We survey sewers through a national network of depots, and our own workshop maintains and pays for every machine.
We need a tethered, wheeled inspection crawler with a raising camera, about 200 a year.

1. It must pass round pipes from DN 450 to DN 1000. In DN 600 to DN 800 the driver must be able to set the camera on the pipe's axis. The height must hold with the power off.
2. It goes down a 600 mm manhole hung from its tail. It may weigh 25 kg at most, and its lifting point must take 450 N.
3. On the level it must run at 25 m/min or more, steer, and tow the full tether, whose drag reaches 80 N. It must clear 30 mm steps.
4. Our tether is 200 m long and 7 mm thick, with aramid fibres, two supply cores (7.1 ohms there and back), an earth core, a CAN pair and a 100 ohm video pair. The console can be ordered for 48 V or 120 V DC with a 4 A fuse. The tether must unplug at the crawler.
5. A stuck crawler is pulled out by its tether with up to 1,500 N.
6. The camera must view the whole wall without ever having to unwind, and look at least 110 degrees away from straight ahead. It must carry 0.5 kg of accessories. The driver also needs a rear view, and at least 1,500 lm of light.
7. Protection is IP68, under 5 m of foul water. A leak in one unit must not flood the others, and the driver must be warned of any leak.
8. Wheels and camera head must be exchangeable at the van with hand tools. Our workshop must be able to replace motors, bearings and seals singly.
9. This is a premium tool. We will pay more for one that can be repaired, but not for looks.

# The design

**What the pipe allows**

I start with the section. I choose 160 mm tyres and 330 mm over the wheels. In a round pipe the outer knobs touch about 160 mm from the centre plane and 4 mm above the level of a flat floor. The pipe's axis then lies 4 + √(300² − 160.5²) = 257 mm above that level in DN 600, and 370 mm in DN 800. The camera therefore needs at least 113 mm of travel.

A telescopic mast has only 83 mm between the deck at 140 and a folded camera axis at 223, so it needs two or more moving stages with sliding seals in grit. A plain swinging arm is simpler, but it tilts the camera as far as it turns. I take a parallelogram: a driven arm 180 mm between pivots and two guide links that keep the carrier level. From 7 degrees below level to upright, the camera axis goes from 223 to 424 mm. Folded, the lamp's top is at 327 mm. In DN 450 that leaves about 60 mm above it.

**Power through 200 m of thin copper**

With 48 V, the most that 7.1 ohms can pass is 48² / (4 × 7.1) = 81 W. That is one drive motor at best. At 120 V and 3 A, 99 V arrive, or 296 W. I take 120 V and an isolated converter to 24 V under the lid. The tether's earth core ends on the body.

**Two motors, six wheels**

A motor per wheel is attractive for repair, but an 80 W gearmotor is 134 mm long and the body only 110 mm wide. So two motors lie lengthwise, 38 mm between axes, in a bay 77 mm wide. Each turns its rear axle through a 15:30 bevel pair. On each side, five equal spur gears carry the drive forward. With 37 teeth of module 1.25 their pitch diameter is 46.25 mm, so four centre distances make the 185 mm wheelbase exactly, with no chain to tension.

The wheels turn at 6700 / (51 × 2) = 66 rpm, which is 33 m/min. Towing 80 N asks 80 / 2 × 0.08 = 3.2 Nm of each side, against 7.9 Nm rated. At the 15 Nm peak the spur teeth carry 15 / 0.0231 = 650 N, so they are hardened 42CrMo4. The two sides run at different speeds to steer, and a wheelbase well below the 291 mm track keeps the scrubbing down.

The two small middle wheels hang 37 mm above a flat floor and the belly 40 mm. When the crawler straddles an edge at its middle, a driven wheel touches first. They turn as fast as the large ones, so their tread runs at 86/160 of the speed and scrubs when both touch.

Each large wheel hangs on a 17 mm journal in two 6003 bearings 30 mm apart. With the weight on two wheels and at the tread's outer edge, 108 N × 73 mm = 7.9 Nm bends the journal to 16 MPa. Axles are 420 stainless, because their seal tracks are induction hardened.

**Holding the camera up**

Carrier, head and lamp come to an estimated 3.1 kg. With accessories, 3.6 × 9.81 × 0.18 = 6.4 Nm loads the arm, and the drive is rated at 15. A spur drive would need a brake. A single-start worm with a 4 degree lead and a 50-tooth bronze wheel holds by itself while friction stays above about 0.07. The motor turns at 6000 rpm, so 79 × 50 gives 9 degrees a second. At 22 Nm the wheel's key bears 22 / 0.0125 / (10 × 3) = 59 MPa.

**Looking round without unwinding**

The head rotates on a hollow spindle with a slip ring, so it has no end stop. The camera capsule swings 125 degrees each way, with its wires in a loose loop above the camera. The accessories screw to two M3 threads in the capsule's face, above and below the window. With their centre 60 mm ahead of the swing axis, they add at most 0.5 × 9.81 × 0.06 = 0.29 Nm, against 0.8 Nm rated for rotation and 0.4 for swing. Heads get knocked, so both axes have dry slip clutches, shimmed to 1.4 and 0.7 Nm. These lie above the drives' peaks of 1.2 and 0.6. A Hall switch on the driven side of each finds zero again after a slip. The lamp pod above the carrier holds three lamps and the rear camera.

**Keeping the sewer out**

Five metres of water press with 0.5 bar, so I fill the crawler with dry gas at 1 bar, and a leak blows outward. Chassis, lift base, carrier with pod, and head are four separate volumes, each with its own valve and pressure sensor. Drive board and head board carry two of the sensors. Lift base and carrier would otherwise leak unnoticed, so each has a small sensor board glued in beside its wiring, on the CAN pair and 24 V supply that run through it anyway. On the lid the gas pushes with 242 × 83 × 0.1 = 2,000 N, or 250 N for each of eight M4 screws. No hole passes through the lid inside its seal. The lift's supply therefore leaves by the nose connector and enters the lift base through a short outside loop. It goes on up the spine and in a slack bow to the carrier.

The tether's fibres are potted in the tail plug, so its contacts carry no pull. A recovery of 1,500 N goes through the coupling nut and socket into six M3 screws, 250 N each.

**Making 200 a year**

Castings would need patterns and pressure-tight skins, and the seats and sealing faces would still have to be machined. I mill the body, plates and lift base from 6061, and turn the axles, plugs and round head parts. Body, lid and side plates get 40 µm of nickel, and their wet fits leave room for it. Tyres are compression moulded in natural rubber and bonded to their rims. Motors, bevel sets, worm wheel, bearings and seals are bought, so the workshop can buy them too.

**Putting it together**

Motors, bulkhead and pinion housing go down into the body as one unit on dowels. The side plates follow with their axles and gears, then the sockets and the lid with drive board and converter. The leads have service loops, so the lid lifts 100 mm to be unplugged. The lift base is built aside and held by four M4 screws. Arm, links, carrier, pod and head follow, then the gas fill and an immersion test. A large wheel comes off with one M8 screw, a middle one likewise once its two large neighbours are off, and the head with two M4 set screws.

**Check against the brief**

- DN 450 to DN 1000: met; the folded section fits a circle of about 405 mm. Camera on the axis in DN 600 to DN 800: met. In DN 1000 it stays 52 mm low.
- Height held without power: not shown. At a friction of 0.05 the worm alone lets the arm sink. What the lift motor's gearbox then holds has to be worked out, and tested with a well-greased worm under vibration; if it is too little, the motor needs a brake.
- Manhole: the section fits. The eye sits at an upper corner to clear the coupling nut, so the crawler hangs askew; to be tried.
- Mass: 22 kg estimated, to be weighed. Eye: 450 / 20 = 22 MPa in its M6 shank if pulled in line. Hanging askew bends it too, which is to be worked out before it is proof-loaded.
- Speed: 33 m/min by calculation. Towing needs a grip of 80 / 216 = 0.37, which slime may not give; to be tested, as is steering. Ballast up to 25 kg would lower that only to 0.33, so if the wheels slip, the tread must change.
- Steps: 37 mm of clearance between the large wheels, met; climbing them is to be tested.
- Tether: matched at 120 V, and it unplugs. Recovery at 1,500 N: screws at 50 MPa in a straight pull; a slanted pull and the potting are to be tested.
- View: endless rotation and 125 degrees, met. Accessories: missed in part; face and drives carry 0.5 kg centred up to 60 mm ahead of the swing axis, but how to shape that weight so that it clears the fork at 110 degrees and stays out of the picture has to be worked out. Rear view: met. Light: 2,000 lm estimated, to be measured.
- IP68 at 5 m: to be tested. Separate volumes: four, but water could creep along inside the cable from lift base to carrier; to be tested. Leak warning: met, with a pressure sensor in each volume.
- Exchange at the van: met, though air trapped by the head's O-ring resists the push home with an estimated 96 N. Single replacement: met for wheel motors, seals and all bearings but the worm's; the small motors' pinions and the worm's bearings are bonded and need warming, and the worm's front bearing sits in a blind bore, so that is to be tried.
- Price: not costed.

There are three more weak spots. Wheels and lift have no clutch and rely on current limits. The lift's stall torque is 22 Nm at a worm friction of 0.12, but an estimated 36 at 0.05. The key then bears 96 MPa; before release the worm wheel's teeth must be worked out for that torque, or the lift's current limit lowered. There is no parking brake, so on a steep run without power the tether must hold the crawler. Lest it run away on a slack tether, a relay on the drive board puts 3.3 ohms across each wheel motor when the power fails. That passes 24 / 3.3 = 7.3 A at most, through contacts rated at 8. On a slope of 1 in 5 the crawler then creeps at about 3 m/min by calculation. The tether's 120 V holds the relay open, not the 24 V rail, which rolling motors can keep alive. Its 60 V coil lies behind a 47 V Zener diode and lets go by 53 V, so the charge left in the converter's input, which stops at 43 V, cannot hold it. The crawler's creep, and the drag that this adds to a recovery, are to be tested.

The model below has no accessory shaped for its threads yet. That holds up its release, because the brief demands that the camera carry 0.5 kg.

design.py (build123d, millimetres) builds the pieces and their assembly, and ends with product, the parts list, where each made piece names the folder of its shop programs. Its other words: bodies: what moves as one, the first standing still; joins: how the copies of a body hold; joints: a tree, each at 0 in the pose drawn; stops: copies that meet at the end of a range; loops: pins that close a linkage; couples: gears, screws, belts and cables; rolls: how it runs on the floor; cables: drawn only; order: each copy with the way it comes from, and how far; show: about six seconds of the product at work; along: threaded on before the wire is fixed; yearly: how many are made in a year; spec: the ratings, loads, sizes and flows of such a product; drives: what moves each axis; tools: tool points with their payload. Part 1 of 5:

FILE: design.py
"""Tethered sewer inspection crawler: six-wheel chassis, parallelogram lift, pan-and-rotate head and lamp pod."""

import math
from collections import namedtuple
from functools import cache

from build123d import *


# ---------------------------------------------------------------- fits and seals
SLIP = 0.04  # off the diameter of a spigot or journal
PILOT_PLAY = 0.12  # off the diameter of a large register
PRESS = 0.03  # on the diameter of a pressed pin
RACE_FIT = 0.012  # the interference of a race that is pressed
SHANK_FIT = 0.01  # k5, in a double-row bearing
HEX_PLAY = 0.04  # off a shaft's width across flats
BROACH_PLAY = 0.08  # off the lift shaft's hexagons and the lower trunnion's square
QUENCH_PLAY = 0.12  # off an axle's hexagon, whose gears are hardened after broaching
PLATING = 0.04  # nickel on aluminium; wet fits are plated and leave room for it, while threads, seats of pressed or bonded parts, dry fits and the earth point are masked
BOND_GAP = 0.02  # off a journal that slides into its race with retaining compound
SLOT_PLAY, SLOT_TRAVEL, LEAD_IN = 0.04, 1, 0.3  # of two dowels, one locates in a hole and the other clocks in a slot, this much wider and longer than itself
END_FLOAT = 0.2  # behind one race of a shaft whose other race sits in a cover
GROOVES = {1: (1.4, 0.75), 1.5: (2.0, 1.15), 2: (2.6, 1.55)}  # O-ring cord: groove width and depth, 23 to 25% squeeze
LINING_T, PRESSURE_PLATE_T, CLUTCH_SHIM = 1, 1.5, 0.5  # in both slip clutches
PITCH = {1.6: 0.35, 2: 0.4, 2.5: 0.45, 3: 0.5, 4: 0.7, 5: 0.8, 6: 1.0, 8: 1.25, 12: 1.5, 16: 2}  # ISO coarse; M12 x 1.5 for glands
CLEARANCE = {1.6: 1.8, 2: 2.2, 2.5: 2.7, 3: 3.4, 4: 4.5, 5: 5.5, 8: 9.0}
COUNTERBORE = {2: 4.2, 2.5: 4.9, 3: 6.0, 4: 8.0, 5: 10.0}
DRILL_POINT = 140
BEARINGS = {"6003": (17, 35, 10), "6902": (15, 28, 7), "3201": (12, 32, 15.9), "6802": (15, 24, 5), "726A": (6, 19, 6), "6903": (17, 30, 7), "6901": (12, 24, 6)}

# ---------------------------------------------------------------- chassis (product frame)
AXLE_Z, AXLE_PITCH = 80, 92.5
BODY_X, BODY_Y, BODY_BOTTOM, BODY_TOP, BODY_CORNER = 130, 55, 40, 132, 4
DECK_Z, DECK_CHAMFER, LID_SPIGOT, LID_BOSS = 140, 2.5, 128, 123
BAY_X, BAY_Y, BAY_R, BAY_FLOOR = 118, 38.5, 10.5, 54  # motor bay
WINDOW_R, WINDOW_Y, SIDE_SEAL_R = 25.5, 27, 28  # gear chamber
PLATE_X, PLATE_H, PLATE_R, PLATE_Y = 123, 38, 8, 49
SIDE_SCREWS = [(x, y) for x in (-114, -57, 0, 57, 114) for y in (-33, 33)]
LID_SCREWS = [(x, y) for x in (-122, -69, 23, 115) for y in (-47.5, 47.5)]
BOARD_X, BOARD_SIZE = -18, (150, 70)  # drive board
BOARD_SCREWS = [(x, y) for x in (-70, 70) for y in (-30, 30)]
DRIVE_PLUGS = {"supply": (66, -9), "lift": (-10, 26), "left": (40, -15), "right": (40, 15), "tether": (-54, -23)}  # on the board
RELAY_AT, RELAY_SIZE = (8, 0), (29, 12.7, 15.7)  # on the board, above the leads
BRICK_X, BRICK_SIZE = 88, (57.9, 61, 12.7)  # half brick
BRICK_SCREWS = [(x, y) for x in (-24.15, 24.15) for y in (-25.4, 25.4)]
BRICK_IN, BRICK_OUT, BRICK_SOCKET = -18, 9, (10, 10, 7)  # its two keyed sockets
EARTH_X, LUG_T, LOCK_WASHER_T = 101, 0.8, 0.5  # earth screw on the bay's floor
EYE_AT, BODY_VALVE = (39, 122), (-27, 116)  # on the tail face

# ---------------------------------------------------------------- wheel drive; z is the distance from the centre plane
GEAR_M, GEAR_TEETH, GEAR_IN, GEAR_OUT, AXLE_HEX = 1.25, 37, 40.7, 48.7, 12
BEVEL_M, BEVEL_TEETH, BEVEL_FACE, BEVEL_IN = 1.5, (15, 30), 8, 28
MOTOR_Y, MOTOR_FACE, MOTOR_PCD, MOTOR_PILOT = 19, -42, 30, 20
BULKHEAD_T, BULKHEAD_Y, BULKHEAD_TOP = 6, 37.3, 101
BULKHEAD_SCREWS, BULKHEAD_DOWELS = [(y, AXLE_Z + z) for y in (-33, 33) for z in (-17, 17)], [(0, AXLE_Z + z) for z in (-16, 16)]
PINION_WALL, FOOT_END, FOOT_T, FOOT_SCREWS, FOOT_DOWELS = -66, -108, 8, (-101, -83), [(-92, y) for y in (-12, 12)]
BULKHEAD_DOWEL_D, FOOT_DOWEL_D = 4, 6
PAD_X, PAD_SIZE = 57, (30, 56, 10)  # soft sponge, 25 kPa at 25%: each motor sinks 1.5 in and is borne with about 5 N, which balances its overhang
BEARING_IN, SPACER_T, SEAL_D, SEAL_T, BOSS_LIP = 52, 20, 30, 5, 2
BOSS_D, AXLE_D, AXLE_FLATS = 44, 20, 14
WASHER_D, WASHER_T = 18, 3

# ---------------------------------------------------------------- wheels; z as above
SKIRT_D, SKIRT_IN, HUB_BORE = 50, 94, 36  # the skirt over the boss keeps grit from the seals
RIM_D, RIM_IN, RIM_OUT, RIM_FACE, RIM_PCD = 98, 126, 165, 163, 70
TYRE_D, CARCASS_D, KNOBS, KNOB_SIZE = 160, 150, 36, 6
KNOB_ROWS = (130.5, 139.5, 148.5, 157.5)
MIDDLE_D, MIDDLE_RIM_D, MIDDLE_IN, MIDDLE_OUT = 86, 72, 58, 72

# ---------------------------------------------------------------- nose and tail; z is the distance from the middle axle
SPIGOT_D, INSERT_D, INSERT_L = 30, 20, 12
KEY_PIN_R, KEY_PIN_L, KEY_PIN_OUT, RIB_L = 19, 14, 8.5, 3  # a plug's key enters before the nut's thread (6) and the contacts (5)
AIR_ROOM_D, AIR_ROOM_L = 34, 3  # an undercut at the foot of each connector's bore takes the air that the plug's O-ring pushes ahead
SOCKET_D, SOCKET_FACE, SOCKET_PCD, SOCKET_END, MATE_Z = 68, 134, 60, 149, 137
COUPLING_THREAD, COUPLING_PITCH, NUT_IN, NUT_THREAD, NUT_OUT, COLLAR_END = 52, 1.5, 141, 143, 155, 152
PLUG_D, NOSE_END, NOSE_RIM, NOSE_FLAT, NOSE_GLAND = 44, 184, 179.5, 17, 170
TAIL_D, TAIL_STEP, TAIL_END = 26, 235, 252
GUARD_ID, GUARD_WIRE, GUARD_PITCH, GUARD_R, GUARD_DROOP, GUARD_RUN = 20, 3.5, 6.5, 220, 14, 108
GUARD_GRIP = 0.4  # on the diameter, where the coil grips plug and ferrule
FERRULE_D, FERRULE_L, FERRULE_GRIP = 42, 58, 22

# ---------------------------------------------------------------- lift (product frame)
PIVOT, GUIDE_OFFSET, ARM_L = (-84, 234), (-37, 42), 180
LIFT_ANGLE, LIFT_LOW, LIFT_HIGH = 74.5, -7, 90
BASE_REAR, BASE_FRONT, BASE_Y, BASE_TOP, BASE_CHAMFER = -128, 122, 32, 172, 4
SPINE_Y, SPINE_FRONT, SWEEP_R, SHOULDER_Z = 17, -31, 55, 268
CHEEK_Y, CHEEK_FACE, CHEEK_FRONT = 25, 31, -4
CHEEK_BOLT, CHEEK_SCREW, CHEEK_CAP, CAP_D = (-112, 165), (-53, 150), (-52, 198), 26
CHEEK_STUDS = [(-38, 217), (-34.5, 206)]
PORT_PLUG = (47, 149)
LEAK_BOARD, BASE_LEAK_X, CARRIER_LEAK = (20, 14), 75, (10, 30)  # pressure sensor boards: size, and places under the motor pocket's roof and on the wall of the carrier's well
BASE_REAR_SCREW, BASE_FRONT_SCREW, NOTCH_Z, NOTCH_L = (-101, 21), (93, 27), 164, 16
BASE_GLAND, BASE_VALVE = (4, 157), (-13.5, 159)
CHAMBER_D, CHAMBER_Y, COVER_D, COVER_Y, COVER_PCD = 67, 6, 83, 14, 75  # worm chamber
COVER_ANGLES = (-14, 38, 90, 142, 194)
WORM_M, WHEEL_TEETH, WORM_HELIX, WORM_CENTRES, WHEEL_D, WHEEL_W, WHEEL_BORE = 1.25, 50, 4, 40.25, 66.2, 9, 25
WHEEL_HUB_D, WHEEL_HUB_END, WHEEL_FIT, KEY_W, KEY_H, KEY_DEPTHS = 36, 5.5, 0.04, 8, 7, (4, 3.3)  # DIN 6885 for a 25 shaft
WORM_HALF, WORM_FRONT, WORM_REAR, WORM_SHIM = 14, -66, -120.5, 0.2  # threaded half length; inner faces of its bearings
TRANSFER_M, TRANSFER_TEETH, TRANSFER_W, TRANSFER_X, TRANSFER_SEAT = 1, 18, 7, -112.5, 4.2
GEAR_FACE, GEAR_FLOOR, GEAR_POCKET_W, GEAR_COVER_TOP, GEAR_COVER_T = -123, -112, 25, 212, 6.5
GEAR_COVER_SCREWS = [(s * y, z) for y, z in ((13.5, 143.8), (12, 207.5)) for s in (-1, 1)]
LIFT_MOTOR_FACE, LIFT_MOTOR_PCD = -107, 19
POCKET_Y, POCKET_END, RISER_X, SENSOR_AT, SENSOR_WALL = 13.5, 113, -44, (-57, 231), 1.5  # motor pocket and cable way
STOP_D, STOP_L, STOP_SEAT, STOP_LEVER = 8, 16, 8.5, 26  # the lift's two stop pins, behind the near cheek
ARM_IN, ARM_OUT, LINK_T, LINK_R, TIE_AT = 17.5, 24.5, 6, 7.5, (147, 8)
ARM_CORNERS = [(ARM_L + 9, 9, 8.9), (-13, 14, 12), (-22, -48, 6), (18, -58, 50), (122, -15, 150), (ARM_L + 9, -8.4, 8.9)]
ARM_SCREWS = [(84, -26), (120, -12.3), (156, -7.6)]  # on the far side
ARM_HOLE = (45, -14)
PIN_D, PIN_END_D, BUSH_D, BUSH_L = 10, 8, 12, 17

# ---------------------------------------------------------------- carrier and lamp pod; origin on the arm's upper pivot
CARRIER_FRONT, CARRIER_TOP, CARRIER_BOTTOM, LUG_R, HEAD_Z = 60, 46.5, -11.5, 10, 10.5
WELL_X, WELL_SIZE, WELL_FLOOR = 11, (38, 22), 9  # wiring well under the pod
GLAND_SINK, WAIST_R, WAIST_FLAT, CARRIER_VALVE = 6, 9, 16.4, (20, 28)  # the sunk gland leaves the cable room to bend over the lowered arm
POD_SCREWS = [(x, y) for x in (-10, 18) for y in (-20, 20)]
POD_REAR, FOOT_H, RISER_H, LAMP_BACK, LAMP_FLOOR, LAMP_FACE, BEZEL_T = -16, 12, 36, 32, 41, 56, 6  # heights from the carrier's top
BEZEL_RIM_W, BEZEL_RIM_H = 7.2, 1.5
LAMP_CORNERS = [(67, 12, 12), (65, 50, 30), (26, 68, 60)]
LENSES = [(-40, 35), (0, 44), (40, 35)]
LENS_D, BARREL_Z, BARREL_D, BARREL_L = 28, 55, 16, 32
POD_WIRE_Z, POD_WIRE_D, BARREL_BORE = 28, 9.5, 7  # the ways for JST SH plugs: 7-way, 9 x 2.8, and 4-way, 6 x 2.8
POD_WELL_TOP, LAMP_WALL, POD_PLUG_SIZE = 33.5, 8.8, (4, 10.8, 12)
LAMP_PLUGS = {"pigtail": (-8.2, POD_WIRE_Z), "rear camera": (-11.5, 53)}  # on the board
BEZEL_SCREWS = [(s * y, z) for s in (-1, 1) for y, z in ((24, 15.3), (62.9, 27), (30, 61.4))]
LAMP_BOARD_SCREWS = [(-18, 27), (18, 27)]

# ---------------------------------------------------------------- head; z runs forward from the carrier's face, y is up
NECK_D, NECK_L, NECK_SEAM, NECK_GAP = 48, 22, 8, 1.5
NECK_PCD, NECK_SPIGOT, HEAD_MATE, LOCK_D, LOCK_STEP, LOCK_Z = 39.5, 26, 4, 31, 11.5, 15  # the O-ring passes the lock screws in the wider bore
HEAD_D, HOUSING_FLOOR, HOUSING_END, HOUSING_BORE, FLUTES, FLUTE_D, FLUTE_ROOT = 105, 31, 96, 84, 12, 20, 49
RING_D, RING_END, RING_PCD = 100, 99, 91.4
CUP_D, CUP_HUB, CUP_REAR, CUP_FLOOR, CUP_END, CUP_PCD = 76, 30, 74, 82, 86.5, 69
REAR_BEARING, FRONT_BEARING, SPINDLE_PLAY = 64, 87.7, 0.05  # rear faces of the rotation's bearings
ROLL_M, ROLL_TEETH, ROLL_FACE, CLUTCH_SEAT, CLUTCH_FACE, CLUTCH_D = 0.6, (18, 54), 79, 14, 82.5, 21
ROLL_SPRING, ROLL_SPRING_H, ROLL_PACK, ROLL_SPRING_ROOM = (14.3, 23.7, 0.4, 0.9), 0.63, 3, 25  # bore, outside, thickness, free height; fitted height
HOME_AT, HOME_FLOOR, HOME_L, HOME_WAY = (24, 0), 97.5, 10, (29, -7)  # the rotation's Hall switch
HEAD_BOARD_Z, HEAD_BOARD_D, STANDOFF_PCD, SLIP_PCD = 56, 76, 52, 18
HEAD_PLUGS = {"harness": (0, 16), "roll": (-17, 2), "slip ring": (18, 2), "home": (-16, -24)}  # on the board
FORK_D, FORK_REAR, FORK_FLOOR, FORK_END, FORK_GAP, SWING_Z, FORK_VALVE_Z = 96, 100, 111.5, 176, 21, 142.5, 106.8
LIP_END, LIP_R, LIP_SLOPE, LIP_W = 172.2, 32, 24, 50  # the cheeks' lips end in a land of about 0.5
FLANGE_D, FLANGE_END, WIRE_Y, WIRE_WAY_D, WIRE_POCKET_END = 84, 103, 32.2, 5, 109
WIRE_GROOVE_W, WIRE_GROOVE_TOP, WIRE_D, LOOP_R, LOOP_TURNS = 7, 23.3, 1.8, (12, 11), 1.6  # the wires to the capsule, their groove in the upper cheek and their loop
VALVE_CAP_D, VALVE_CAP_T, VALVE_PORT, VALVE_D, VALVE_L, VALVE_TOP = 7.8, 1.7, 5, 4, 8, 34  # the head's fill port
FLANGE_SCREWS = [(x, y) for x in (-36, 36) for y in (-12, 12)]
WIRE_POCKET = [(-8.5, -8.5, 8), (8.5, -8.5, 8), (8.5, 14, 8), (0, WIRE_Y - 2, 5.5), (-8.5, 14, 8)]
TRUNNION_D, UPPER_SEAT, LOWER_SEAT, TRUNNION_ROOM, CAP_THREAD, CAP_IN, CAP_SEAT, CAP_TOP = 12, 27.5, 25, 15, 16, 35, 42.3, 45.5  # heights along the swing axis
SWING_RANGE, SWING_STOP_R, SWING_HOME_Z, SWING_SWITCH_SIZE = 125, 15, -6, (3, 4, 1.5)
SWING_SPRING, SWING_SPRING_H, SWING_SPRINGS, SPRING_POST_D = (7.2, 14, 0.5, 0.9), 0.77, 6, 7  # as for the rotation

# ---------------------------------------------------------------- camera capsule; x forward, z along the swing axis
CAPSULE_R, CAPSULE_H, CAPSULE_FLAT, FACE_FRONT, FACE_Y = 30.5, 20.3, 21.6, 28.5, 20.7
CAPSULE_RIM, CAPSULE_DECK, CAPSULE_SEAT, DECK_T = 16.8, -12.9, 15.8, 1.5
CAMERA_H, MOTOR_ROOF, BUSH_FLANGE, SWING_GLAND, STOP_SLOT_W, STOP_SLOT_DEPTH = 22, 18.9, 1, (17.8, 19.6), 3.4, 2.2
SWING_M, SWING_TEETH, SWING_SQUARE = 0.5, (20, 60), 5.5
CAPSULE_SCREWS = [(x, y) for x in (-14, 14) for y in (21.5, -21.5)]
CAMERA_BAY, MOTOR_BAY, ROOM_R, SEAL_LAND = (41, 27.6, -2.5), (14.4, 49.2, 1.4), 3.2, 0.8  # length, width and how far off centre
DECK_SCREWS, CAMERA_SCREWS = [(-3.5, -19.5), (3.5, -19.5)], [(-19.5, -7), (-19.5, 7)]
FACE_SCREWS = [(y, z) for y in (-17.5, 17.5) for z in (-14, 14)]
ACCESSORY_SCREWS = [(0, -17), (0, 17)]  # M3 threads, outside the face's seal
RING_LEDS = [(y, z) for y in (-9.5, 9.5) for z in (-10, 10)]
GLASS_X, RING_BOARD, RING_WIRE_Z, RING_WIRE_D = 26.3, 27.6, 11.3, 4

# ---------------------------------------------------------------- places worked out from the sizes
X, Y, Z = Vector(1, 0, 0), Vector(0, 1, 0), Vector(0, 0, 1)
GUIDE = (PIVOT[0] + GUIDE_OFFSET[0], PIVOT[1] + GUIDE_OFFSET[1])
REACH = (ARM_L * math.cos(math.radians(LIFT_ANGLE)), ARM_L * math.sin(math.radians(LIFT_ANGLE)))
WORM_Z = PIVOT[1] - WORM_CENTRES
TRANSFER_Z = [WORM_Z - k * TRANSFER_M * TRANSFER_TEETH for k in range(3)]  # worm, idler, motor
WORM_LEAD = math.pi * WORM_M / math.cos(math.radians(WORM_HELIX))
WORM_R = WORM_CENTRES - WORM_LEAD * WHEEL_TEETH / 2 / math.pi
ROLL_CENTRES, SWING_CENTRES = ROLL_M * sum(ROLL_TEETH) / 2, SWING_M * sum(SWING_TEETH) / 2
REAR_NORMAL = Vector(-GUIDE_OFFSET[1], 0, GUIDE_OFFSET[0]).normalized()
CARRIER_GLAND = Vector(GUIDE_OFFSET[0] / 2, 0, GUIDE_OFFSET[1] / 2) + REAR_NORMAL * (LUG_R - GLAND_SINK)
Stub = namedtuple("Stub", "collar boss hub register end web")  # places along an axle, from its outer bearing to the wheel screw
LONG, SHORT = (Stub(collar, boss, boss + 1, boss + 3.5, boss + 12, boss + 17)
               for spacer in (SPACER_T, 0) for collar in [BEARING_IN + 2 * BEARINGS["6003"][2] + spacer] for boss in [collar + 1 + 2 * SEAL_T + BOSS_LIP])


# ================================================================ sketches, profiles and holes
Bow = namedtuple("Bow", "x y radius")  # an arc to this point; a positive radius turns left
Bore = namedtuple("Bore", "kind at way d depth through pitch mouth sink")


def polar(r, *angles):
    return [(r * math.cos(math.radians(a)), r * math.sin(math.radians(a))) for a in angles]


def ring(pcd, count, start=0):
    return polar(pcd / 2, *(start + 360 * k / count for k in range(count)))


def path(*corners):
    """A closed run of lines and arcs. A corner is (x, y), (x, y, radius) or (x, y, -chamfer)."""
    run = []
    for before, corner, after in zip(corners[-1:] + corners, corners, corners[1:] + corners[:1]):
        here, size = Vector(corner[:2]), sum(corner[2:])
        if not size:
            run.append(corner[:2])
            continue
        back, on = ((Vector(p[:2]) - here).normalized() for p in (before, after))
        leg = size / math.tan(math.radians(back.get_angle(on)) / 2) if size > 0 else -size
        start, end = (tuple(here + way * leg)[:2] for way in (back, on))
        run += [start, Bow(*end, math.copysign(size, on.cross(back).Z)) if size > 0 else end]
    return run


def belt(*wheels):
    """The run of a belt round circles (x, y, radius), anticlockwise; a negative radius lies outside it."""
    spans = []
    for (x0, y0, r0), (x1, y1, r1) in zip(wheels, wheels[1:] + wheels[:1]):
        out = math.atan2(y1 - y0, x1 - x0) - math.acos((r0 - r1) / math.hypot(x1 - x0, y1 - y0))
        spans.append([(x + r * math.cos(out), y + r * math.sin(out)) for x, y, r in ((x0, y0, r0), (x1, y1, r1))])
    run = []
    for wheel, arriving, leaving in zip(wheels, spans[-1:] + spans, spans):
        run += [arriving[1], Bow(*leaving[0], wheel[2])] if wheel[2] else [wheel[:2]]
    return run


def region(run, plane=Plane.XY):
    """The face inside a run, on a plane."""
    edges = []
    for a, b in zip(run, run[1:] + run[:1]):
        p, q = Vector(a[:2]), Vector(b[:2])
        if (q - p).length < 1e-6:
            continue
        if isinstance(b, Bow):
            sag = abs(b.radius) - math.sqrt(max(b.radius**2 - (q - p).length ** 2 / 4, 0))
            edges.append(Edge.make_three_point_arc(p, (p + q) / 2 + (q - p).normalized().cross(Z) * math.copysign(sag, b.radius), q))
        else:
            edges.append(Edge.make_line(p, q))
    face = Face(Wire(edges))
    return plane * (face if face.normal_at().Z > 0 else -face)


def rounded(w, h, r=0, x=0, y=0):
    return path(*((x + i * w / 2, y + j * h / 2, r) for i, j in ((-1, -1), (1, -1), (1, 1), (-1, 1))))


def disc(d, x=0, y=0):
    return rounded(d, d, d / 2, x, y)


def hexagon(af):
    return ring(af / math.cos(math.pi / 6), 6)


def dee(d, flat):
    """A circle with a flat, that far from its centre on +x."""
    side = math.sqrt(d**2 / 4 - flat**2)
    return [(flat, side), Bow(-d / 2, 0, d / 2), Bow(flat, -side, d / 2)]


def d_bore(d):
    """The bore for a shaft with a flat 0.5 deep."""
    return dee(d + SLIP, (d + SLIP) / 2 - 0.5)


def d_shaft(d):
    """What is left of a shaft of that diameter when its flat is milled."""
    return dee(d + 1, d / 2 - 0.5)


def prism(run, axis, start, end, mode=Mode.ADD):
    """Extrudes a run along an axis. Its coordinates are (y, z) along X, (x, z) along Y and (x, y) along Z."""
    plane, way = {"X": (Plane.YZ.offset(start), X), "Y": (Plane.XZ.offset(-start), Y), "Z": (Plane.XY.offset(start), Z)}[axis]
    extrude(region(run, plane), amount=abs(end - start), dir=way * math.copysign(1, end - start), mode=mode)


def cut(run, axis, start, end):
    prism(run, axis, start, end, Mode.SUBTRACT)


def spin(profile, mode=Mode.ADD):
    """Revolves a profile (radius, z) about Z."""
    revolve(region(profile, Plane.XZ), Axis.Z, mode=mode)


def tube(bore, outside, start, end, edge=0.3):
    return path((bore / 2, start, -edge * bool(bore)), (outside / 2, start, -edge), (outside / 2, end, -edge), (bore / 2, end, -edge * bool(bore)))


def groove(d, z, width=GROOVES[1.5][0], depth=GROOVES[1.5][1]):
    """Corners of a groove at z in an outside diameter; for a 1.5 O-ring unless sizes are given."""
    return [(d / 2, z - width / 2), (d / 2 - depth, z - width / 2), (d / 2 - depth, z + width / 2), (d / 2, z + width / 2)]


def face_groove(loop, cord, axis, face, way):
    """Cuts an O-ring groove round loop(offset) into the face at that coordinate."""
    width, depth = GROOVES[cord]
    with BuildPart(mode=Mode.PRIVATE) as channel:
        prism(loop(width / 2), axis, face, face + way * depth)
        cut(loop(-width / 2), axis, face, face + way * depth)
    add(channel.part, mode=Mode.SUBTRACT)


def dowel_slot(loop, axis, start, end):
    """Cuts a slot inside loop(offset), with a lead-in at its start."""
    cut(loop(), axis, start, end)
    plane = {"X": Plane.YZ, "Z": Plane.XY}[axis]
    loft([region(loop(LEAD_IN), plane.offset(start)), region(loop(), plane.offset(start + LEAD_IN))], mode=Mode.SUBTRACT)


def flats(section, start, end):
    """Mills a shaft down to a section between two heights."""
    with BuildPart(mode=Mode.PRIVATE) as waste:
        prism(disc(60), "Z", start, end)
        cut(section, "Z", start, end)
    add(waste.part, mode=Mode.SUBTRACT)


def tapped(at, way, m, depth, through=False, pitch=None):
    return Bore("tap", Vector(at), way, m, depth, through, pitch or PITCH[m], 0, 0)


def drilled(at, way, d, depth, through=True):
    return Bore("drill", Vector(at), way, d, depth, through, 0, 0, 0)


def clear(at, way, m, depth, sink=0):
    """A clearance hole, counterbored sink deep."""
    return Bore("drill", Vector(at), way, CLEARANCE[m], depth, True, 0, COUNTERBORE[m] if sink else 0, sink)


def sunk(at, way, m, depth):
    """A clearance hole countersunk for ISO 10642."""
    return Bore("drill", Vector(at), way, CLEARANCE[m], depth, True, 0, 2.24 * m + 0.06, 0)


def recess(at, way, d, depth, through=False):
    return Bore("mill", Vector(at), way, d, depth, through, 0, 0, 0)


def flat_bottomed(at, way, d, depth):
    return Bore("flat", Vector(at), way, d, depth, False, 0, 0, 0)


def seat(at, way, d, depth, through=False, lead=0.3):
    """An H7 bore with a lead-in."""
    return Bore("seat", Vector(at), way, d, depth, through, 0, d + 2 * lead if lead else 0, 0)


def point_length(d):
    return d / 2 / math.tan(math.radians(DRILL_POINT / 2))


def pilot_size(hole):
    return hole.d - (0.2 if hole.kind == "seat" else hole.pitch)


def pilot_depth(hole):
    return hole.depth + (0 if hole.through else 0.8 if hole.kind == "seat" else 1.6 * hole.pitch)


def drill(holes):
    """Cuts a list of holes into the piece being built."""
    tools = []
    for hole in holes:
        r, core = hole.d / 2, pilot_size(hole) / 2
        run = [(0, 0), (r, 0)]
        if hole.sink:
            run = [(0, 0), (hole.mouth / 2, 0), (hole.mouth / 2, hole.sink), (r, hole.sink)]
        elif hole.mouth:
            run = [(0, 0), (hole.mouth / 2, 0), (r, hole.mouth / 2 - r)]
        run.append((r, hole.depth))
        if hole.through or hole.kind in ("mill", "flat") or hole.kind == "seat" and hole.d >= 8:
            run.append((0, hole.depth))
        else:
            run += [(core, hole.depth), (core, pilot_depth(hole)), (0, pilot_depth(hole) + point_length(2 * core))]
        tools.append(Plane(hole.at, z_dir=hole.way) * Solid.revolve(region(run, Plane.XZ), 360, Axis.Z))
    if tools:
        add(tools, mode=Mode.SUBTRACT)


def heads(holes):
    """The place of a screw's head, a gland or a bush in each of these holes."""
    return [Plane(hole.at + hole.way * hole.sink, z_dir=-hole.way).location for hole in holes]


def flank(module, teeth, backlash, helix=0):
    """(radius, angle from the tooth's middle) along a 20 degree involute, from root to tip."""
    slant = math.cos(math.radians(helix))
    pitch, pressure = module * teeth / 2 / slant, math.atan(math.tan(math.radians(20)) / slant)
    base, root, tip = pitch * math.cos(pressure), pitch - 1.25 * module, pitch + module
    involute = lambda a: math.tan(a) - a
    angle = lambda r: math.pi / 2 / teeth - backlash / 2 / pitch + involute(pressure) - involute(math.acos(min(base / r, 1)))
    low = max(base, root + 0.25 * module)
    return [(root, angle(low) + 0.15 * module / root)] + [(r, angle(r)) for r in (low + (tip - low) * k / 3 for k in range(4))]


def gear_face(module, teeth, backlash, helix=0):
    """An involute gear's outline, with a tooth centred on +x."""
    side, step, edges = flank(module, teeth, backlash, helix), 2 * math.pi / teeth, []
    at = lambda r, a: Vector(r * math.cos(a), r * math.sin(a))
    for k in range(teeth):
        rise, fall = [at(r, k * step - a) for r, a in side], [at(r, k * step + a) for r, a in side[::-1]]
        edges += [Edge.make_line(*rise[:2]), Edge.make_spline(rise[1:]), Edge.make_three_point_arc(rise[-1], at(side[-1][0], k * step), fall[0]),
                  Edge.make_spline(fall[:-1]), Edge.make_line(*fall[-2:]), Edge.make_three_point_arc(fall[-1], at(side[0][0], (k + 0.5) * step), at(side[0][0], (k + 1) * step - side[0][1]))]
    return Face(Wire(edges))


Teeth = namedtuple("Teeth", "module count start end backlash helix", defaults=(0,))


def tip_radius(teeth):
    return flank(teeth.module, teeth.count, 0, teeth.helix)[-1][0]


def toothed_rim(teeth, inside):
    """Adds a ring of teeth, from that radius outward, to the piece being built."""
    face, width = gear_face(teeth.module, teeth.count, teeth.backlash, teeth.helix), teeth.end - teeth.start
    twist = math.degrees(width * math.tan(math.radians(teeth.helix)) / (tip_radius(teeth) - teeth.module))
    face = Pos(0, 0, teeth.start) * Rot(0, 0, -twist / 2) * Face(face.outer_wire(), [Wire.make_circle(inside)])
    add(Solid.extrude_linear_with_rotation(face, (0, 0, teeth.start), Z * width, twist) if twist else Solid.extrude(face, Z * width))


def gear_blank(teeth, bore, hub=0, hub_end=None, lead=0.3, fillet=0):
    """A blank's profile, with a hub on its upper face."""
    r = tip_radius(teeth)
    top = [(hub / 2, teeth.end, fillet), (hub / 2, hub_end), (bore / 2, hub_end, -lead)] if hub else [(bore / 2, teeth.end, -lead)]
    return path((bore / 2, teeth.start, -lead), (r, teeth.start), (r, teeth.end), *top)


def turned(profile, holes=(), teeth=None, socket=None):
    """A turned piece with its holes, its teeth and its broached socket."""
    with BuildPart() as piece:
        if teeth:
            root = tip_radius(teeth) - 2.25 * teeth.module
            toothed_rim(teeth, root - 0.8)
        spin([p if p[0] < root - 0.4 else (root - 0.4, p[1]) for p in profile] if teeth else profile)
        if socket:
            cut(socket, "Z", min(p[1] for p in profile), max(p[1] for p in profile))
        drill(holes)
    return piece.part


# ================================================================ chassis
def bay(grow=0):
    return rounded(2 * (BAY_X + grow), 2 * (BAY_Y + grow), BAY_R + grow)


def lid_seal(grow=0):
    return bay(3 + grow)


def side_seal(grow=0):
    r = SIDE_SEAL_R + grow
    return rounded(2 * (AXLE_PITCH + r), 2 * r, r, 0, AXLE_Z)


BODY_PLAN = rounded(2 * BODY_X, 2 * BODY_Y, -BODY_CORNER)
FOOT_SEATS = [seat((x, y, BAY_FLOOR), -Z, FOOT_DOWEL_D, FOOT_T) for x, y in FOOT_DOWELS]
BODY_HOLES = [
    *(tapped((x, y, BODY_TOP), -Z, 4, 7.5) for x, y in LID_SCREWS),
    *(tapped((x, 0, BAY_FLOOR), -Z, 5, 9.5) for x in FOOT_SCREWS), *FOOT_SEATS, tapped((EARTH_X, 0, BAY_FLOOR), -Z, 4, 8.5),
    *(tapped((x, s * PLATE_Y, AXLE_Z + z), -s * Y, 4, 7.2) for s in (1, -1) for x, z in SIDE_SCREWS),
    *(seat((s * BODY_X, 0, AXLE_Z), -s * X, SPIGOT_D, BODY_X - BAY_X, True, 0.8) for s in (1, -1)),
    *(tapped((s * BODY_X, y, AXLE_Z + z), -s * X, 3, 7) for s in (1, -1) for y, z in ring(SOCKET_PCD, 6)),
    tapped((-BODY_X, *EYE_AT), X, 6, 8.5),
    tapped((-BODY_X, *BODY_VALVE), X, 8, BODY_X - BAY_X + 0.5, True, 1),
]
RECESS_PLAY = 0.1 + 4 * PLATING  # recess and side plate are both plated
SIDE_RECESS, SIDE_WINDOW = rounded(2 * PLATE_X + RECESS_PLAY, 2 * PLATE_H + RECESS_PLAY, PLATE_R, 0, AXLE_Z), side_seal(WINDOW_R - SIDE_SEAL_R)


def make_body(holes=BODY_HOLES):
    with BuildPart() as body:
        prism(BODY_PLAN, "Z", BODY_BOTTOM, BODY_TOP)
        cut(bay(), "Z", BAY_FLOOR, BODY_TOP)
        face_groove(lid_seal, 2, "Z", BODY_TOP, -1)
        for s in (1, -1):
            cut(SIDE_RECESS, "Y", s * PLATE_Y, s * BODY_Y)
            cut(SIDE_WINDOW, "Y", s * WINDOW_Y, s * PLATE_Y)
            face_groove(side_seal, 2, "Y", s * PLATE_Y, -s)
        drill(holes)
    return body.part


BASE_FEET = [(x, s * y) for x, y in (BASE_REAR_SCREW, BASE_FRONT_SCREW) for s in (1, -1)]
LID_FIXING = [clear((x, y, DECK_Z), -Z, 4, DECK_Z - BODY_TOP, 4.3) for x, y in LID_SCREWS]
LID_HOLES = [
    *LID_FIXING,
    *(tapped((x, y, DECK_Z), -Z, 4, 9.2) for x, y in BASE_FEET),
    *(tapped((BOARD_X + x, y, LID_BOSS), Z, 3, 7.5) for x, y in BOARD_SCREWS),
    *(tapped((BRICK_X + x, y, LID_SPIGOT), Z, 3, 8.2) for x, y in BRICK_SCREWS),
]


def make_deck_lid(holes=LID_HOLES):
    with BuildPart() as lid:
        prism(BODY_PLAN, "Z", BODY_TOP, DECK_Z)
        chamfer(lid.edges().group_by(Axis.Z)[-1], DECK_CHAMFER)
        prism(bay(-0.1), "Z", LID_SPIGOT, BODY_TOP)
        for x, y in BOARD_SCREWS:
            prism(disc(7, BOARD_X + x, y), "Z", LID_BOSS, LID_SPIGOT)
        drill(holes)
    return lid.part


AXLE_XS, STUBS, IDLER_XS = (-AXLE_PITCH, 0, AXLE_PITCH), (LONG, SHORT, LONG), (-AXLE_PITCH / 2, AXLE_PITCH / 2)
JOURNAL_D, AXLE_SEAT, AXLE_BEARING_W = BEARINGS["6003"]
POST_D, IDLER_SEAT, POST_END, POST_SHOULDER = *BEARINGS["6902"][:2], GEAR_IN + 0.2, GEAR_IN + BEARINGS["6902"][2]
CLIP_GROOVE = (37, BEARING_IN - 1.6, BEARING_IN)  # DIN 472, 35 bore
PLATE_FIXING = [clear((x, y, BODY_Y), -Z, 4, BODY_Y - PLATE_Y) for x, y in SIDE_SCREWS]
PLATE_HOLES = [
    *PLATE_FIXING,
    # Seals and bearings go in from inside, so that the body's pressure pushes the seals against the boss's lip.
    *(hole for x, stub in zip(AXLE_XS, STUBS) for hole in (
        seat((x, 0, PLATE_Y), Z, AXLE_SEAT, stub.collar - PLATE_Y, lead=0.4),
        seat((x, 0, stub.collar), Z, SEAL_D, stub.boss - BOSS_LIP - stub.collar, lead=0.5),
        recess((x, 0, stub.boss - BOSS_LIP), Z, AXLE_D + 0.6, BOSS_LIP, True))),
    *(tapped((x, 0, POST_END), Z, 4, 10) for x in IDLER_XS),
]


def make_side_plate(holes=PLATE_HOLES):
    with BuildPart() as plate:
        prism(rounded(2 * PLATE_X, 2 * PLATE_H, PLATE_R), "Z", PLATE_Y, BODY_Y)
        for x in IDLER_XS:
            prism(disc(POST_D + 3.5, x), "Z", POST_SHOULDER, PLATE_Y)
            prism(disc(POST_D - SLIP / 2, x), "Z", POST_END, POST_SHOULDER)
        chamfer(plate.edges().group_by(Axis.Z)[0], 0.3)
        for x, stub in zip(AXLE_XS, STUBS):
            prism(disc(BOSS_D, x), "Z", BODY_Y, stub.boss)
            if holes:
                cut(disc(CLIP_GROOVE[0], x), "Z", *CLIP_GROOVE[1:])
        drill(holes)
    return plate.part


# Each bevel pinion runs in a double-row bearing, which takes the tooth forces and sets the mesh; the motor gives it torque alone.
BULKHEAD_BACK, BULKHEAD_FOOT = MOTOR_FACE - BULKHEAD_T, BAY_FLOOR + 1
SHANK_D, PINION_SEAT, PINION_SHOULDER = *BEARINGS["3201"][:2], BULKHEAD_BACK - BEARINGS["3201"][2]
MOTOR_FIXING = [sunk((BULKHEAD_BACK, s * MOTOR_Y + y, AXLE_Z + z), X, 3, BULKHEAD_T) for s in (1, -1) for y, z in ring(MOTOR_PCD, 4, 45)]
BULKHEAD_FIXING = [clear((MOTOR_FACE, y, z), -X, 4, BULKHEAD_T) for y, z in BULKHEAD_SCREWS]
BULKHEAD_HOLES = [*MOTOR_FIXING, *BULKHEAD_FIXING, *(seat((MOTOR_FACE, s * MOTOR_Y, AXLE_Z), -X, MOTOR_PILOT, BULKHEAD_T, True) for s in (1, -1)),
                  seat((BULKHEAD_BACK, *BULKHEAD_DOWELS[0]), X, BULKHEAD_DOWEL_D, BULKHEAD_T, True)]
FOOT_FIXING = [clear((x, 0, BAY_FLOOR + FOOT_T), -Z, 5, FOOT_T) for x in FOOT_SCREWS]
BULKHEAD_SEATS = [seat((BULKHEAD_BACK, y, z), -X, BULKHEAD_DOWEL_D, 7) for y, z in BULKHEAD_DOWELS]
PINION_HOUSING_HOLES = [
    *FOOT_FIXING, seat((*FOOT_DOWELS[0], BAY_FLOOR), Z, FOOT_DOWEL_D, FOOT_T, True),
    *BULKHEAD_SEATS, *(tapped((BULKHEAD_BACK, y, z), -X, 4, 9.2) for y, z in BULKHEAD_SCREWS),
    *(seat((BULKHEAD_BACK, s * MOTOR_Y, AXLE_Z), -X, PINION_SEAT, BULKHEAD_BACK - PINION_SHOULDER, lead=0.5) for s in (1, -1)),
    *(recess((PINION_SHOULDER, s * MOTOR_Y, AXLE_Z), -X, PINION_SEAT - 5, PINION_SHOULDER - PINION_WALL, True) for s in (1, -1)),
]


def bulkhead_slot(grow=0):
    width = BULKHEAD_DOWEL_D + SLOT_PLAY + 2 * grow
    return rounded(width, width + SLOT_TRAVEL, width / 2, *BULKHEAD_DOWELS[1])


def foot_slot(grow=0):
    width = FOOT_DOWEL_D + SLOT_PLAY + 2 * grow
    return rounded(width, width + SLOT_TRAVEL, width / 2, *FOOT_DOWELS[1])


def make_motor_bulkhead(holes=BULKHEAD_HOLES):
    with BuildPart() as bulkhead:
        prism(rounded(2 * BULKHEAD_Y, BULKHEAD_TOP - BULKHEAD_FOOT, 2, 0, (BULKHEAD_TOP + BULKHEAD_FOOT) / 2), "X", BULKHEAD_BACK, MOTOR_FACE)
        dowel_slot(bulkhead_slot, "X", BULKHEAD_BACK, MOTOR_FACE)
        drill(holes)
    return bulkhead.part


def make_pinion_housing(holes=PINION_HOUSING_HOLES):
    with BuildPart() as housing:
        prism(rounded(2 * BULKHEAD_Y, BULKHEAD_TOP - BAY_FLOOR, 0, 0, (BULKHEAD_TOP + BAY_FLOOR) / 2), "X", PINION_WALL, BULKHEAD_BACK)
        half = [(BULKHEAD_BACK, 30, 0), (PINION_WALL, 30, 0), (PINION_WALL, 18, 6.5), (FOOT_END, 18, 6)]
        prism(path(*half, *((x, -y, r) for x, y, r in half[::-1])), "Z", BAY_FLOOR, BAY_FLOOR + FOOT_T)
        dowel_slot(foot_slot, "Z", BAY_FLOOR, BAY_FLOOR + FOOT_T)
        drill(holes)
    return housing.part


def make_motor_pad():
    with BuildPart() as pad:
        prism(rounded(*PAD_SIZE[:2], 4), "Z", 0, PAD_SIZE[2])
    return pad.part


# ================================================================ axles and gears
def axle_profile(start, stub, stock=0):
    """stock: left on the seals' track, which is hardened and ground."""
    r, journal_r, hex_r = (AXLE_D - SLIP) / 2 + stock, JOURNAL_D / 2, 6.8
    return path((0, start), (hex_r, start, -0.5), (hex_r, BEARING_IN + 0.2), (journal_r, BEARING_IN + 0.2, -0.3), (journal_r, stub.collar), (r, stub.collar, -0.5 - stock), (r, stub.end, -0.8 - stock), (0, stub.end))


def axle_holes(start, stub):
    return [tapped((0, 0, start), Z, 4, 10), tapped((0, 0, stub.end), -Z, 8, 13)]


def axle(start, stub, stock=0):
    with BuildPart() as shaft:
        spin(axle_profile(start, stub, stock))
        flats(hexagon(AXLE_HEX - QUENCH_PLAY), start, BEARING_IN + 0.2)
        flats(rounded(AXLE_FLATS - HEX_PLAY, 30), stub.register - 0.2, stub.end)
        drill(axle_holes(start, stub))
    return shaft.part


AXLE_START, DRIVE_AXLE_START = GEAR_IN + 0.2, BEVEL_IN + 0.2


def make_axle():
    return axle(AXLE_START, LONG)


def make_middle_axle():
    return axle(AXLE_START, SHORT)


def make_drive_axle():
    return axle(DRIVE_AXLE_START, LONG)


def idler_profile(bore=IDLER_SEAT - RACE_FIT):
    """A lip keeps the gear on its bearing."""
    r, lip_r = tip_radius(TRAIN_TEETH), IDLER_SEAT / 2 - 1.75
    return path((bore / 2, GEAR_IN, bore / 2 - IDLER_SEAT / 2 - 0.3), (r, GEAR_IN), (r, GEAR_OUT), (lip_r, GEAR_OUT), (lip_r, POST_SHOULDER), (bore / 2, POST_SHOULDER))


TRAIN_TEETH = Teeth(GEAR_M, GEAR_TEETH, GEAR_IN, GEAR_OUT, 0.1)
AXLE_GEAR = gear_blank(TRAIN_TEETH, AXLE_HEX - 0.2, 22, BEARING_IN, lead=0, fillet=0.6)
AXLE_SOCKET = path(*((x, y, 0.55) for x, y in hexagon(AXLE_HEX)))
INNER_SPACER, OUTER_SPACER = tube(JOURNAL_D + 0.1, 22, 0, SPACER_T), tube(30, AXLE_SEAT - 0.1, 0, SPACER_T)
END_WASHER = path((2.25, 0), (WASHER_D / 2, 0, -0.2), (WASHER_D / 2, WASHER_T, -0.8), (4.5, WASHER_T), (2.25, WASHER_T - 2.25))


def make_axle_gear():
    return turned(AXLE_GEAR, teeth=TRAIN_TEETH, socket=AXLE_SOCKET)


def make_idler_gear():
    return turned(idler_profile(), teeth=TRAIN_TEETH)


def make_inner_spacer():
    return turned(INNER_SPACER)


def make_outer_spacer():
    return turned(OUTER_SPACER)


def make_end_washer():
    return turned(END_WASHER)


# ================================================================ wheels
RIM_SEAT_R = 22
SPACER_BORE_R, SPACER_SPIGOT_R = AXLE_D / 2 + PLATING, RIM_SEAT_R - SLIP / 2 - 2 * PLATING
WHEEL_SPACER = path((4.5, LONG.register), (SPACER_BORE_R, LONG.register), (SPACER_BORE_R, LONG.hub, -0.5), (BOSS_D / 2 + 0.5, LONG.hub), (BOSS_D / 2 + 0.5, SKIRT_IN, -0.5), (SKIRT_D / 2, SKIRT_IN, -0.5),
                    (SKIRT_D / 2, SKIRT_IN + 9, 4), (RIM_D / 2 + 2, RIM_IN - 6, 3), (RIM_D / 2 + 2, RIM_IN, -0.5),
                    (SPACER_SPIGOT_R, RIM_IN), (SPACER_SPIGOT_R, RIM_IN + 3, -0.5), (HUB_BORE / 2, RIM_IN + 3), (HUB_BORE / 2, LONG.web), (4.5, LONG.web))
SPACER_HOLES = [tapped((x, y, RIM_IN), -Z, 4, 9.2) for x, y in ring(RIM_PCD, 4)]
WHEEL_RIM = path((HUB_BORE / 2, RIM_IN + 3.3), (RIM_SEAT_R, RIM_IN + 3.3), (RIM_SEAT_R, RIM_IN, -0.5), (RIM_D / 2, RIM_IN, -1), (RIM_D / 2, RIM_OUT, -0.5), (RIM_D / 2 - 2.5, RIM_OUT), (RIM_PCD / 2 + 5.5, RIM_FACE),
                 (RIM_PCD / 2 - 5.5, RIM_FACE), (24, RIM_FACE - 1), (HUB_BORE / 2, RIM_FACE - 6))
RIM_FIXING = [sunk((x, y, RIM_FACE), -Z, 4, RIM_FACE - RIM_IN) for x, y in ring(RIM_PCD, 4)]
MIDDLE_HUB = path((4.5, SHORT.register), (AXLE_D / 2, SHORT.register), (AXLE_D / 2, SHORT.hub, -0.5), (BOSS_D / 2 + 0.5, SHORT.hub), (BOSS_D / 2 + 0.5, MIDDLE_IN, -0.5), (MIDDLE_RIM_D / 2, MIDDLE_IN, -0.5),
                  (MIDDLE_RIM_D / 2, MIDDLE_OUT + 1, 4), (19, SHORT.web, 4), (4.5, SHORT.web))
MIDDLE_TYRE = path((MIDDLE_RIM_D / 2 + 0.03, MIDDLE_IN), (MIDDLE_D / 2, MIDDLE_IN, 1.5), (MIDDLE_D / 2, MIDDLE_IN + 7, 8), (MIDDLE_RIM_D / 2 + 2, MIDDLE_OUT), (MIDDLE_RIM_D / 2 + 0.03, MIDDLE_OUT))
TYRE_BORE = RIM_D / 2 + 0.03
CARCASS = path((TYRE_BORE, RIM_IN), (CARCASS_D / 2 - 3.5, RIM_IN, 0.8), (CARCASS_D / 2, RIM_IN + 9), (CARCASS_D / 2, RIM_OUT - 12), (CARCASS_D / 2 - 9, RIM_OUT, 4), (TYRE_BORE, RIM_OUT))
KNOB_ROOT, KNOB_SHOULDER, KNOB_TAPER = 64, 76, 0.24  # radii; the flanks slope so that the mould's segments draw


def knob_row(z):
    """The section of a row of knobs; the outer row falls away over the shoulder."""
    half, foot = KNOB_SIZE / 2, KNOB_SIZE / 2 + 0.6
    inner, outer = (TYRE_D / 2, TYRE_D / 2) if z != KNOB_ROWS[-1] else (TYRE_D / 2 - 0.8, KNOB_SHOULDER)
    return [(KNOB_ROOT, z - foot), (inner, z - half), (outer, z + half), (KNOB_ROOT, z + foot)]


DRIVE_SLOT, PLATED_SLOT = (rounded(width, 30, width / 2) for width in (AXLE_FLATS, AXLE_FLATS + 2 * PLATING))


def wheel_hub(profile, slot, stub, holes):
    """A hub with the slot that the axle's flats drive."""
    with BuildPart() as hub:
        spin(profile)
        cut(slot, "Z", stub.hub, stub.end)
        drill(holes)
    return hub.part


def make_wheel_spacer(holes=SPACER_HOLES):
    return wheel_hub(WHEEL_SPACER, PLATED_SLOT, LONG, holes)


def make_middle_hub(holes=()):
    return wheel_hub(MIDDLE_HUB, DRIVE_SLOT, SHORT, holes)


def make_wheel_rim(holes=RIM_FIXING):
    return turned(WHEEL_RIM, holes)

def make_middle_tyre():
    return turned(MIDDLE_TYRE)


def make_tyre():
    knobs = []
    for row, z in enumerate(KNOB_ROWS):
        with BuildPart() as knob:
            prism([(r, s * (KNOB_SIZE / 2 + KNOB_TAPER * (TYRE_D / 2 - r))) for r, s in ((KNOB_ROOT + 1, -1), (TYRE_D / 2 + 1, -1), (TYRE_D / 2 + 1, 1), (KNOB_ROOT + 1, 1))], "Z", RIM_IN, RIM_OUT)
            add(Rot(0, 0, 180) * turned(knob_row(z)), mode=Mode.INTERSECT)
        knobs += [Rot(0, 0, (k + row % 2 / 2 + 0.25) * 360 / KNOBS) * knob.part for k in range(KNOBS)]
    with BuildPart() as tyre:
        spin(CARCASS)
        add(knobs)
    return tyre.part


# ================================================================ nose and tail
SPIGOT_R = (SPIGOT_D - SLIP) / 2
PLATED_R = SPIGOT_R - PLATING  # a spigot that is plated, or enters a plated bore
THREAD_R = COUPLING_THREAD / 2
SOCKET_RING, PLUG_RING = BODY_X - 5, MATE_Z + 4.5
RIB_NOTCH = rounded(4.2, 3.2, 1.6, INSERT_D / 2 - 0.5)  # it clocks an insert to its shell's key


def key_hole(face):
    return drilled((KEY_PIN_R, 0, face), -Z, 3.2, KEY_PIN_OUT + 0.5, False)._replace(mouth=4)


def key_seat(face):
    return seat((KEY_PIN_R, 0, face), Z, 3, KEY_PIN_L - KEY_PIN_OUT, lead=0)


def air_room(mate):
    """From a connector's bore round its undercut, which lies evenly about the mating face, to the insert's seat."""
    top, floor = mate + AIR_ROOM_L / 2, mate - AIR_ROOM_L / 2
    return [(SPIGOT_D / 2, top), (AIR_ROOM_D / 2, top), (AIR_ROOM_D / 2, floor), (INSERT_D / 2, floor, -0.3)]


SOCKET = path((8, BODY_X - 9), (PLATED_R, BODY_X - 9, -0.5), *groove(2 * PLATED_R, SOCKET_RING), (PLATED_R, BODY_X), (SOCKET_D / 2, BODY_X, -0.3), (SOCKET_D / 2, SOCKET_FACE, -0.5),
              (THREAD_R - 1.2, SOCKET_FACE), (THREAD_R - 1.2, SOCKET_FACE + 4), (THREAD_R, SOCKET_FACE + 4), (THREAD_R, SOCKET_END, -1), (SPIGOT_D / 2, SOCKET_END, -0.8),
              *air_room(MATE_Z), (INSERT_D / 2, MATE_Z - INSERT_L), (8, MATE_Z - INSERT_L))
SOCKET_FIXING = [clear((x, y, SOCKET_FACE), -Z, 3, SOCKET_FACE - BODY_X) for x, y in ring(SOCKET_PCD, 6)]
SOCKET_HOLES = [*SOCKET_FIXING, key_hole(SOCKET_END)]
COUPLING_NUT = path((THREAD_R, NUT_THREAD), (THREAD_R + 0.3, NUT_THREAD), (THREAD_R + 0.3, NUT_IN), (SOCKET_D / 2, NUT_IN, -1), (SOCKET_D / 2, NUT_OUT, -1.5), (PLUG_D / 2 + 0.2, NUT_OUT, -0.3), (PLUG_D / 2 + 0.2, COLLAR_END),
                    (THREAD_R + 0.3, COLLAR_END), (THREAD_R + 0.3, SOCKET_END), (THREAD_R, SOCKET_END))


def plug_front(bore, spigot_r):
    """The end of a plug that enters a socket, from inside the insert's seat round to the body."""
    return [(bore / 2, MATE_Z + 0.2 + INSERT_L), (INSERT_D / 2, MATE_Z + 0.2 + INSERT_L), (INSERT_D / 2, MATE_Z + 0.2, -0.3), (spigot_r, MATE_Z + 0.2, -0.5), *groove(2 * spigot_r, PLUG_RING),
            (spigot_r, SOCKET_END), (THREAD_R - 1.5, SOCKET_END, -0.3), (THREAD_R - 1.5, COLLAR_END, -0.3), (PLUG_D / 2, COLLAR_END)]


NOSE_CHAMBER = NOSE_END - 7
NOSE_PLUG = path(*plug_front(18, SPIGOT_R), *groove(PLUG_D, NOSE_RIM, 2, 1), (PLUG_D / 2, NOSE_END, -2), (0, NOSE_END), (0, NOSE_CHAMBER), (9, NOSE_CHAMBER))
NOSE_HOLES = [tapped((0, NOSE_FLAT, NOSE_GLAND), -Y, 12, NOSE_FLAT - 6, True)]
# The tether's aramid fibres are potted in the plug's chamber
TAIL_CHAMBER = NUT_OUT + 40
TAIL_PLUG = path(*plug_front(18, PLATED_R), (PLUG_D / 2, NUT_OUT + 7, 5), (TAIL_D / 2, NUT_OUT + 30, 10), (TAIL_D / 2, TAIL_STEP, -0.5), ((GUARD_ID + GUARD_GRIP) / 2, TAIL_STEP), ((GUARD_ID + GUARD_GRIP) / 2, TAIL_END, -1),
                 (4.25, TAIL_END), (4.25, TAIL_CHAMBER), (9, TAIL_CHAMBER))
TAIL_HOLES = [tapped((0, 0, TAIL_END), -Z, 12, 9)]
FERRULE_BORE = GUARD_ID + 2 * GUARD_WIRE - GUARD_GRIP
FERRULE = path((FERRULE_BORE / 2, 0, -0.8), (FERRULE_D / 2 - 2, 0, -1), (FERRULE_D / 2 - 2, 6), (FERRULE_D / 2, 8), (FERRULE_D / 2, 38, 25), (10, FERRULE_L, 3), (4, FERRULE_L, -0.8), (4, FERRULE_GRIP), (FERRULE_BORE / 2, FERRULE_GRIP))


GRIP_FLUTES = [disc(12, x, y) for x, y in ring(SOCKET_D + 9, 12)]
NOSE_FLAT_START = NUT_OUT + 1.5


def shell(profile, face, way, holes):
    """A connector's turned shell, with the notch for its insert's rib."""
    with BuildPart() as piece:
        spin(profile)
        cut(RIB_NOTCH, "Z", face, face + way * (RIB_L + 0.1))
        drill(holes)
    return piece.part


def make_socket(holes=SOCKET_HOLES):
    return shell(SOCKET, MATE_Z, -1, holes)


def make_coupling_nut():
    with BuildPart() as nut:
        spin(COUPLING_NUT)
        for flute in GRIP_FLUTES:
            cut(flute, "Z", NUT_IN, NUT_OUT)
    return nut.part


def make_nose_plug(holes=(*NOSE_HOLES, key_seat(SOCKET_END))):
    with BuildPart() as plug:
        add(shell(NOSE_PLUG, MATE_Z + 0.2, 1, ()))
        cut(rounded(PLUG_D, 20, 0, 0, NOSE_FLAT + 10), "Z", NOSE_FLAT_START, NOSE_END)
        drill(holes)
    return plug.part


def make_tail_plug(holes=(*TAIL_HOLES, key_seat(SOCKET_END))):
    return shell(TAIL_PLUG, MATE_Z + 0.2, 1, holes)


def make_guard_ferrule():
    return turned(FERRULE)


# ================================================================ lift base
def motor_pocket(grow=0):
    return rounded(POCKET_END - LIFT_MOTOR_FACE + 2 * grow, 2 * (POCKET_Y + grow), 4.5 + grow, (POCKET_END + LIFT_MOTOR_FACE) / 2)


def base_seal(grow=0):
    return rounded(POCKET_END - LIFT_MOTOR_FACE + 8.4 + 2 * grow, 2 * (POCKET_Y + 3 + grow), 6.5 + grow, (POCKET_END + LIFT_MOTOR_FACE) / 2)


def gear_pocket(grow=0):
    width = GEAR_POCKET_W + 2 * grow
    return rounded(width, TRANSFER_Z[0] - TRANSFER_Z[2] + width, width / 2, 0, TRANSFER_Z[1] - 1.2)


def gear_seal(grow=0):
    return gear_pocket(GROOVES[1.5][0] / 2 + grow)


def stop_place(start, end, lever, angle):
    """Where a stop pin touches the arm's edge between two corners, with the arm at that angle."""
    way = (Vector(end[:2]) - Vector(start[:2])).normalized()
    out = way.cross(Z)
    place = (out * (out.dot(Vector(start[:2])) + STOP_D / 2) + way * lever).rotate(Axis.Z, angle)
    return PIVOT[0] + place.X, -SPINE_Y, PIVOT[1] + place.Y


STOP_SEATS = [seat(stop_place(*ARM_CORNERS[k:k + 2], lever, angle), Y, STOP_D, STOP_SEAT) for k, lever, angle in ((1, STOP_LEVER, LIFT_LOW), (0, -STOP_LEVER, LIFT_HIGH))]
SPINE = path((GUIDE[0] - 9, GEAR_COVER_TOP), (BASE_REAR + 4, GEAR_COVER_TOP), (BASE_REAR + 4, BASE_TOP - 1), (SPINE_FRONT + SWEEP_R + 1, BASE_TOP - 1), (SPINE_FRONT + SWEEP_R + 1, BASE_TOP), (SPINE_FRONT, BASE_TOP, SWEEP_R),
             (SPINE_FRONT, SHOULDER_Z, 4), (PIVOT[0] + 28, SHOULDER_Z, 7), (PIVOT[0] + 15, PIVOT[1] + 45, 25), (GUIDE[0] + 16, PIVOT[1] + 45, 10), (GUIDE[0] + 5, GUIDE[1] + 9, 9), (GUIDE[0] - 9, GUIDE[1] + 9, 9))
COVER_SCREWS = polar(COVER_PCD / 2, *COVER_ANGLES)
LIFT_MOTOR_FIXING = [sunk((GEAR_FLOOR, y, TRANSFER_Z[2] + z), X, 3, LIFT_MOTOR_FACE - GEAR_FLOOR) for y, z in ring(LIFT_MOTOR_PCD, 3, 30)]
BASE_REAR_FIXING = [clear((x, y, BASE_TOP), -Z, 4, BASE_TOP - DECK_Z) for x, y in BASE_FEET[:2]]
BASE_FRONT_FIXING = [clear((x, y, NOTCH_Z), -Z, 4, NOTCH_Z - DECK_Z) for x, y in BASE_FEET[2:]]
PORT_HOLES = [tapped((PORT_PLUG[0], s * BASE_Y, PORT_PLUG[1]), -s * Y, 4, 8) for s in (1, -1)]
BASE_GLAND_HOLE = tapped((BASE_FRONT, *BASE_GLAND), -X, 12, BASE_FRONT - POCKET_END + 0.5, True)
BASE_VALVE_HOLE = tapped((BASE_FRONT, *BASE_VALVE), -X, 8, 8.5, pitch=1)
RISER_HOLE = tapped((RISER_X, 0, SHOULDER_Z), -Z, 12, 8.5)
WIRE_BAY_TOP, MOTOR_BAY_TOP, POCKET_TOP = 186, TRANSFER_Z[2] + POCKET_Y, BASE_TOP - 5
WIRE_BAY = rounded(41, 2 * POCKET_Y, 5.5, RISER_X + 6.5)
LIFT_MOTOR_BAY = [rounded(-4 - LIFT_MOTOR_FACE, 2 * POCKET_Y, 4.5, (LIFT_MOTOR_FACE - 4) / 2), *(disc(9, LIFT_MOTOR_FACE + 3.1, s * (POCKET_Y - 3.6)) for s in (1, -1))]  # with corner reliefs
GEAR_COVER_SEAT = rounded(2 * SPINE_Y + 0.4, GEAR_COVER_TOP - DECK_Z + 2, 0, 0, (GEAR_COVER_TOP + DECK_Z) / 2 - 1)
BASE_SECTION = path((-BASE_Y, DECK_Z), (BASE_Y, DECK_Z), (BASE_Y, BASE_TOP, -BASE_CHAMFER), (-BASE_Y, BASE_TOP, -BASE_CHAMFER))
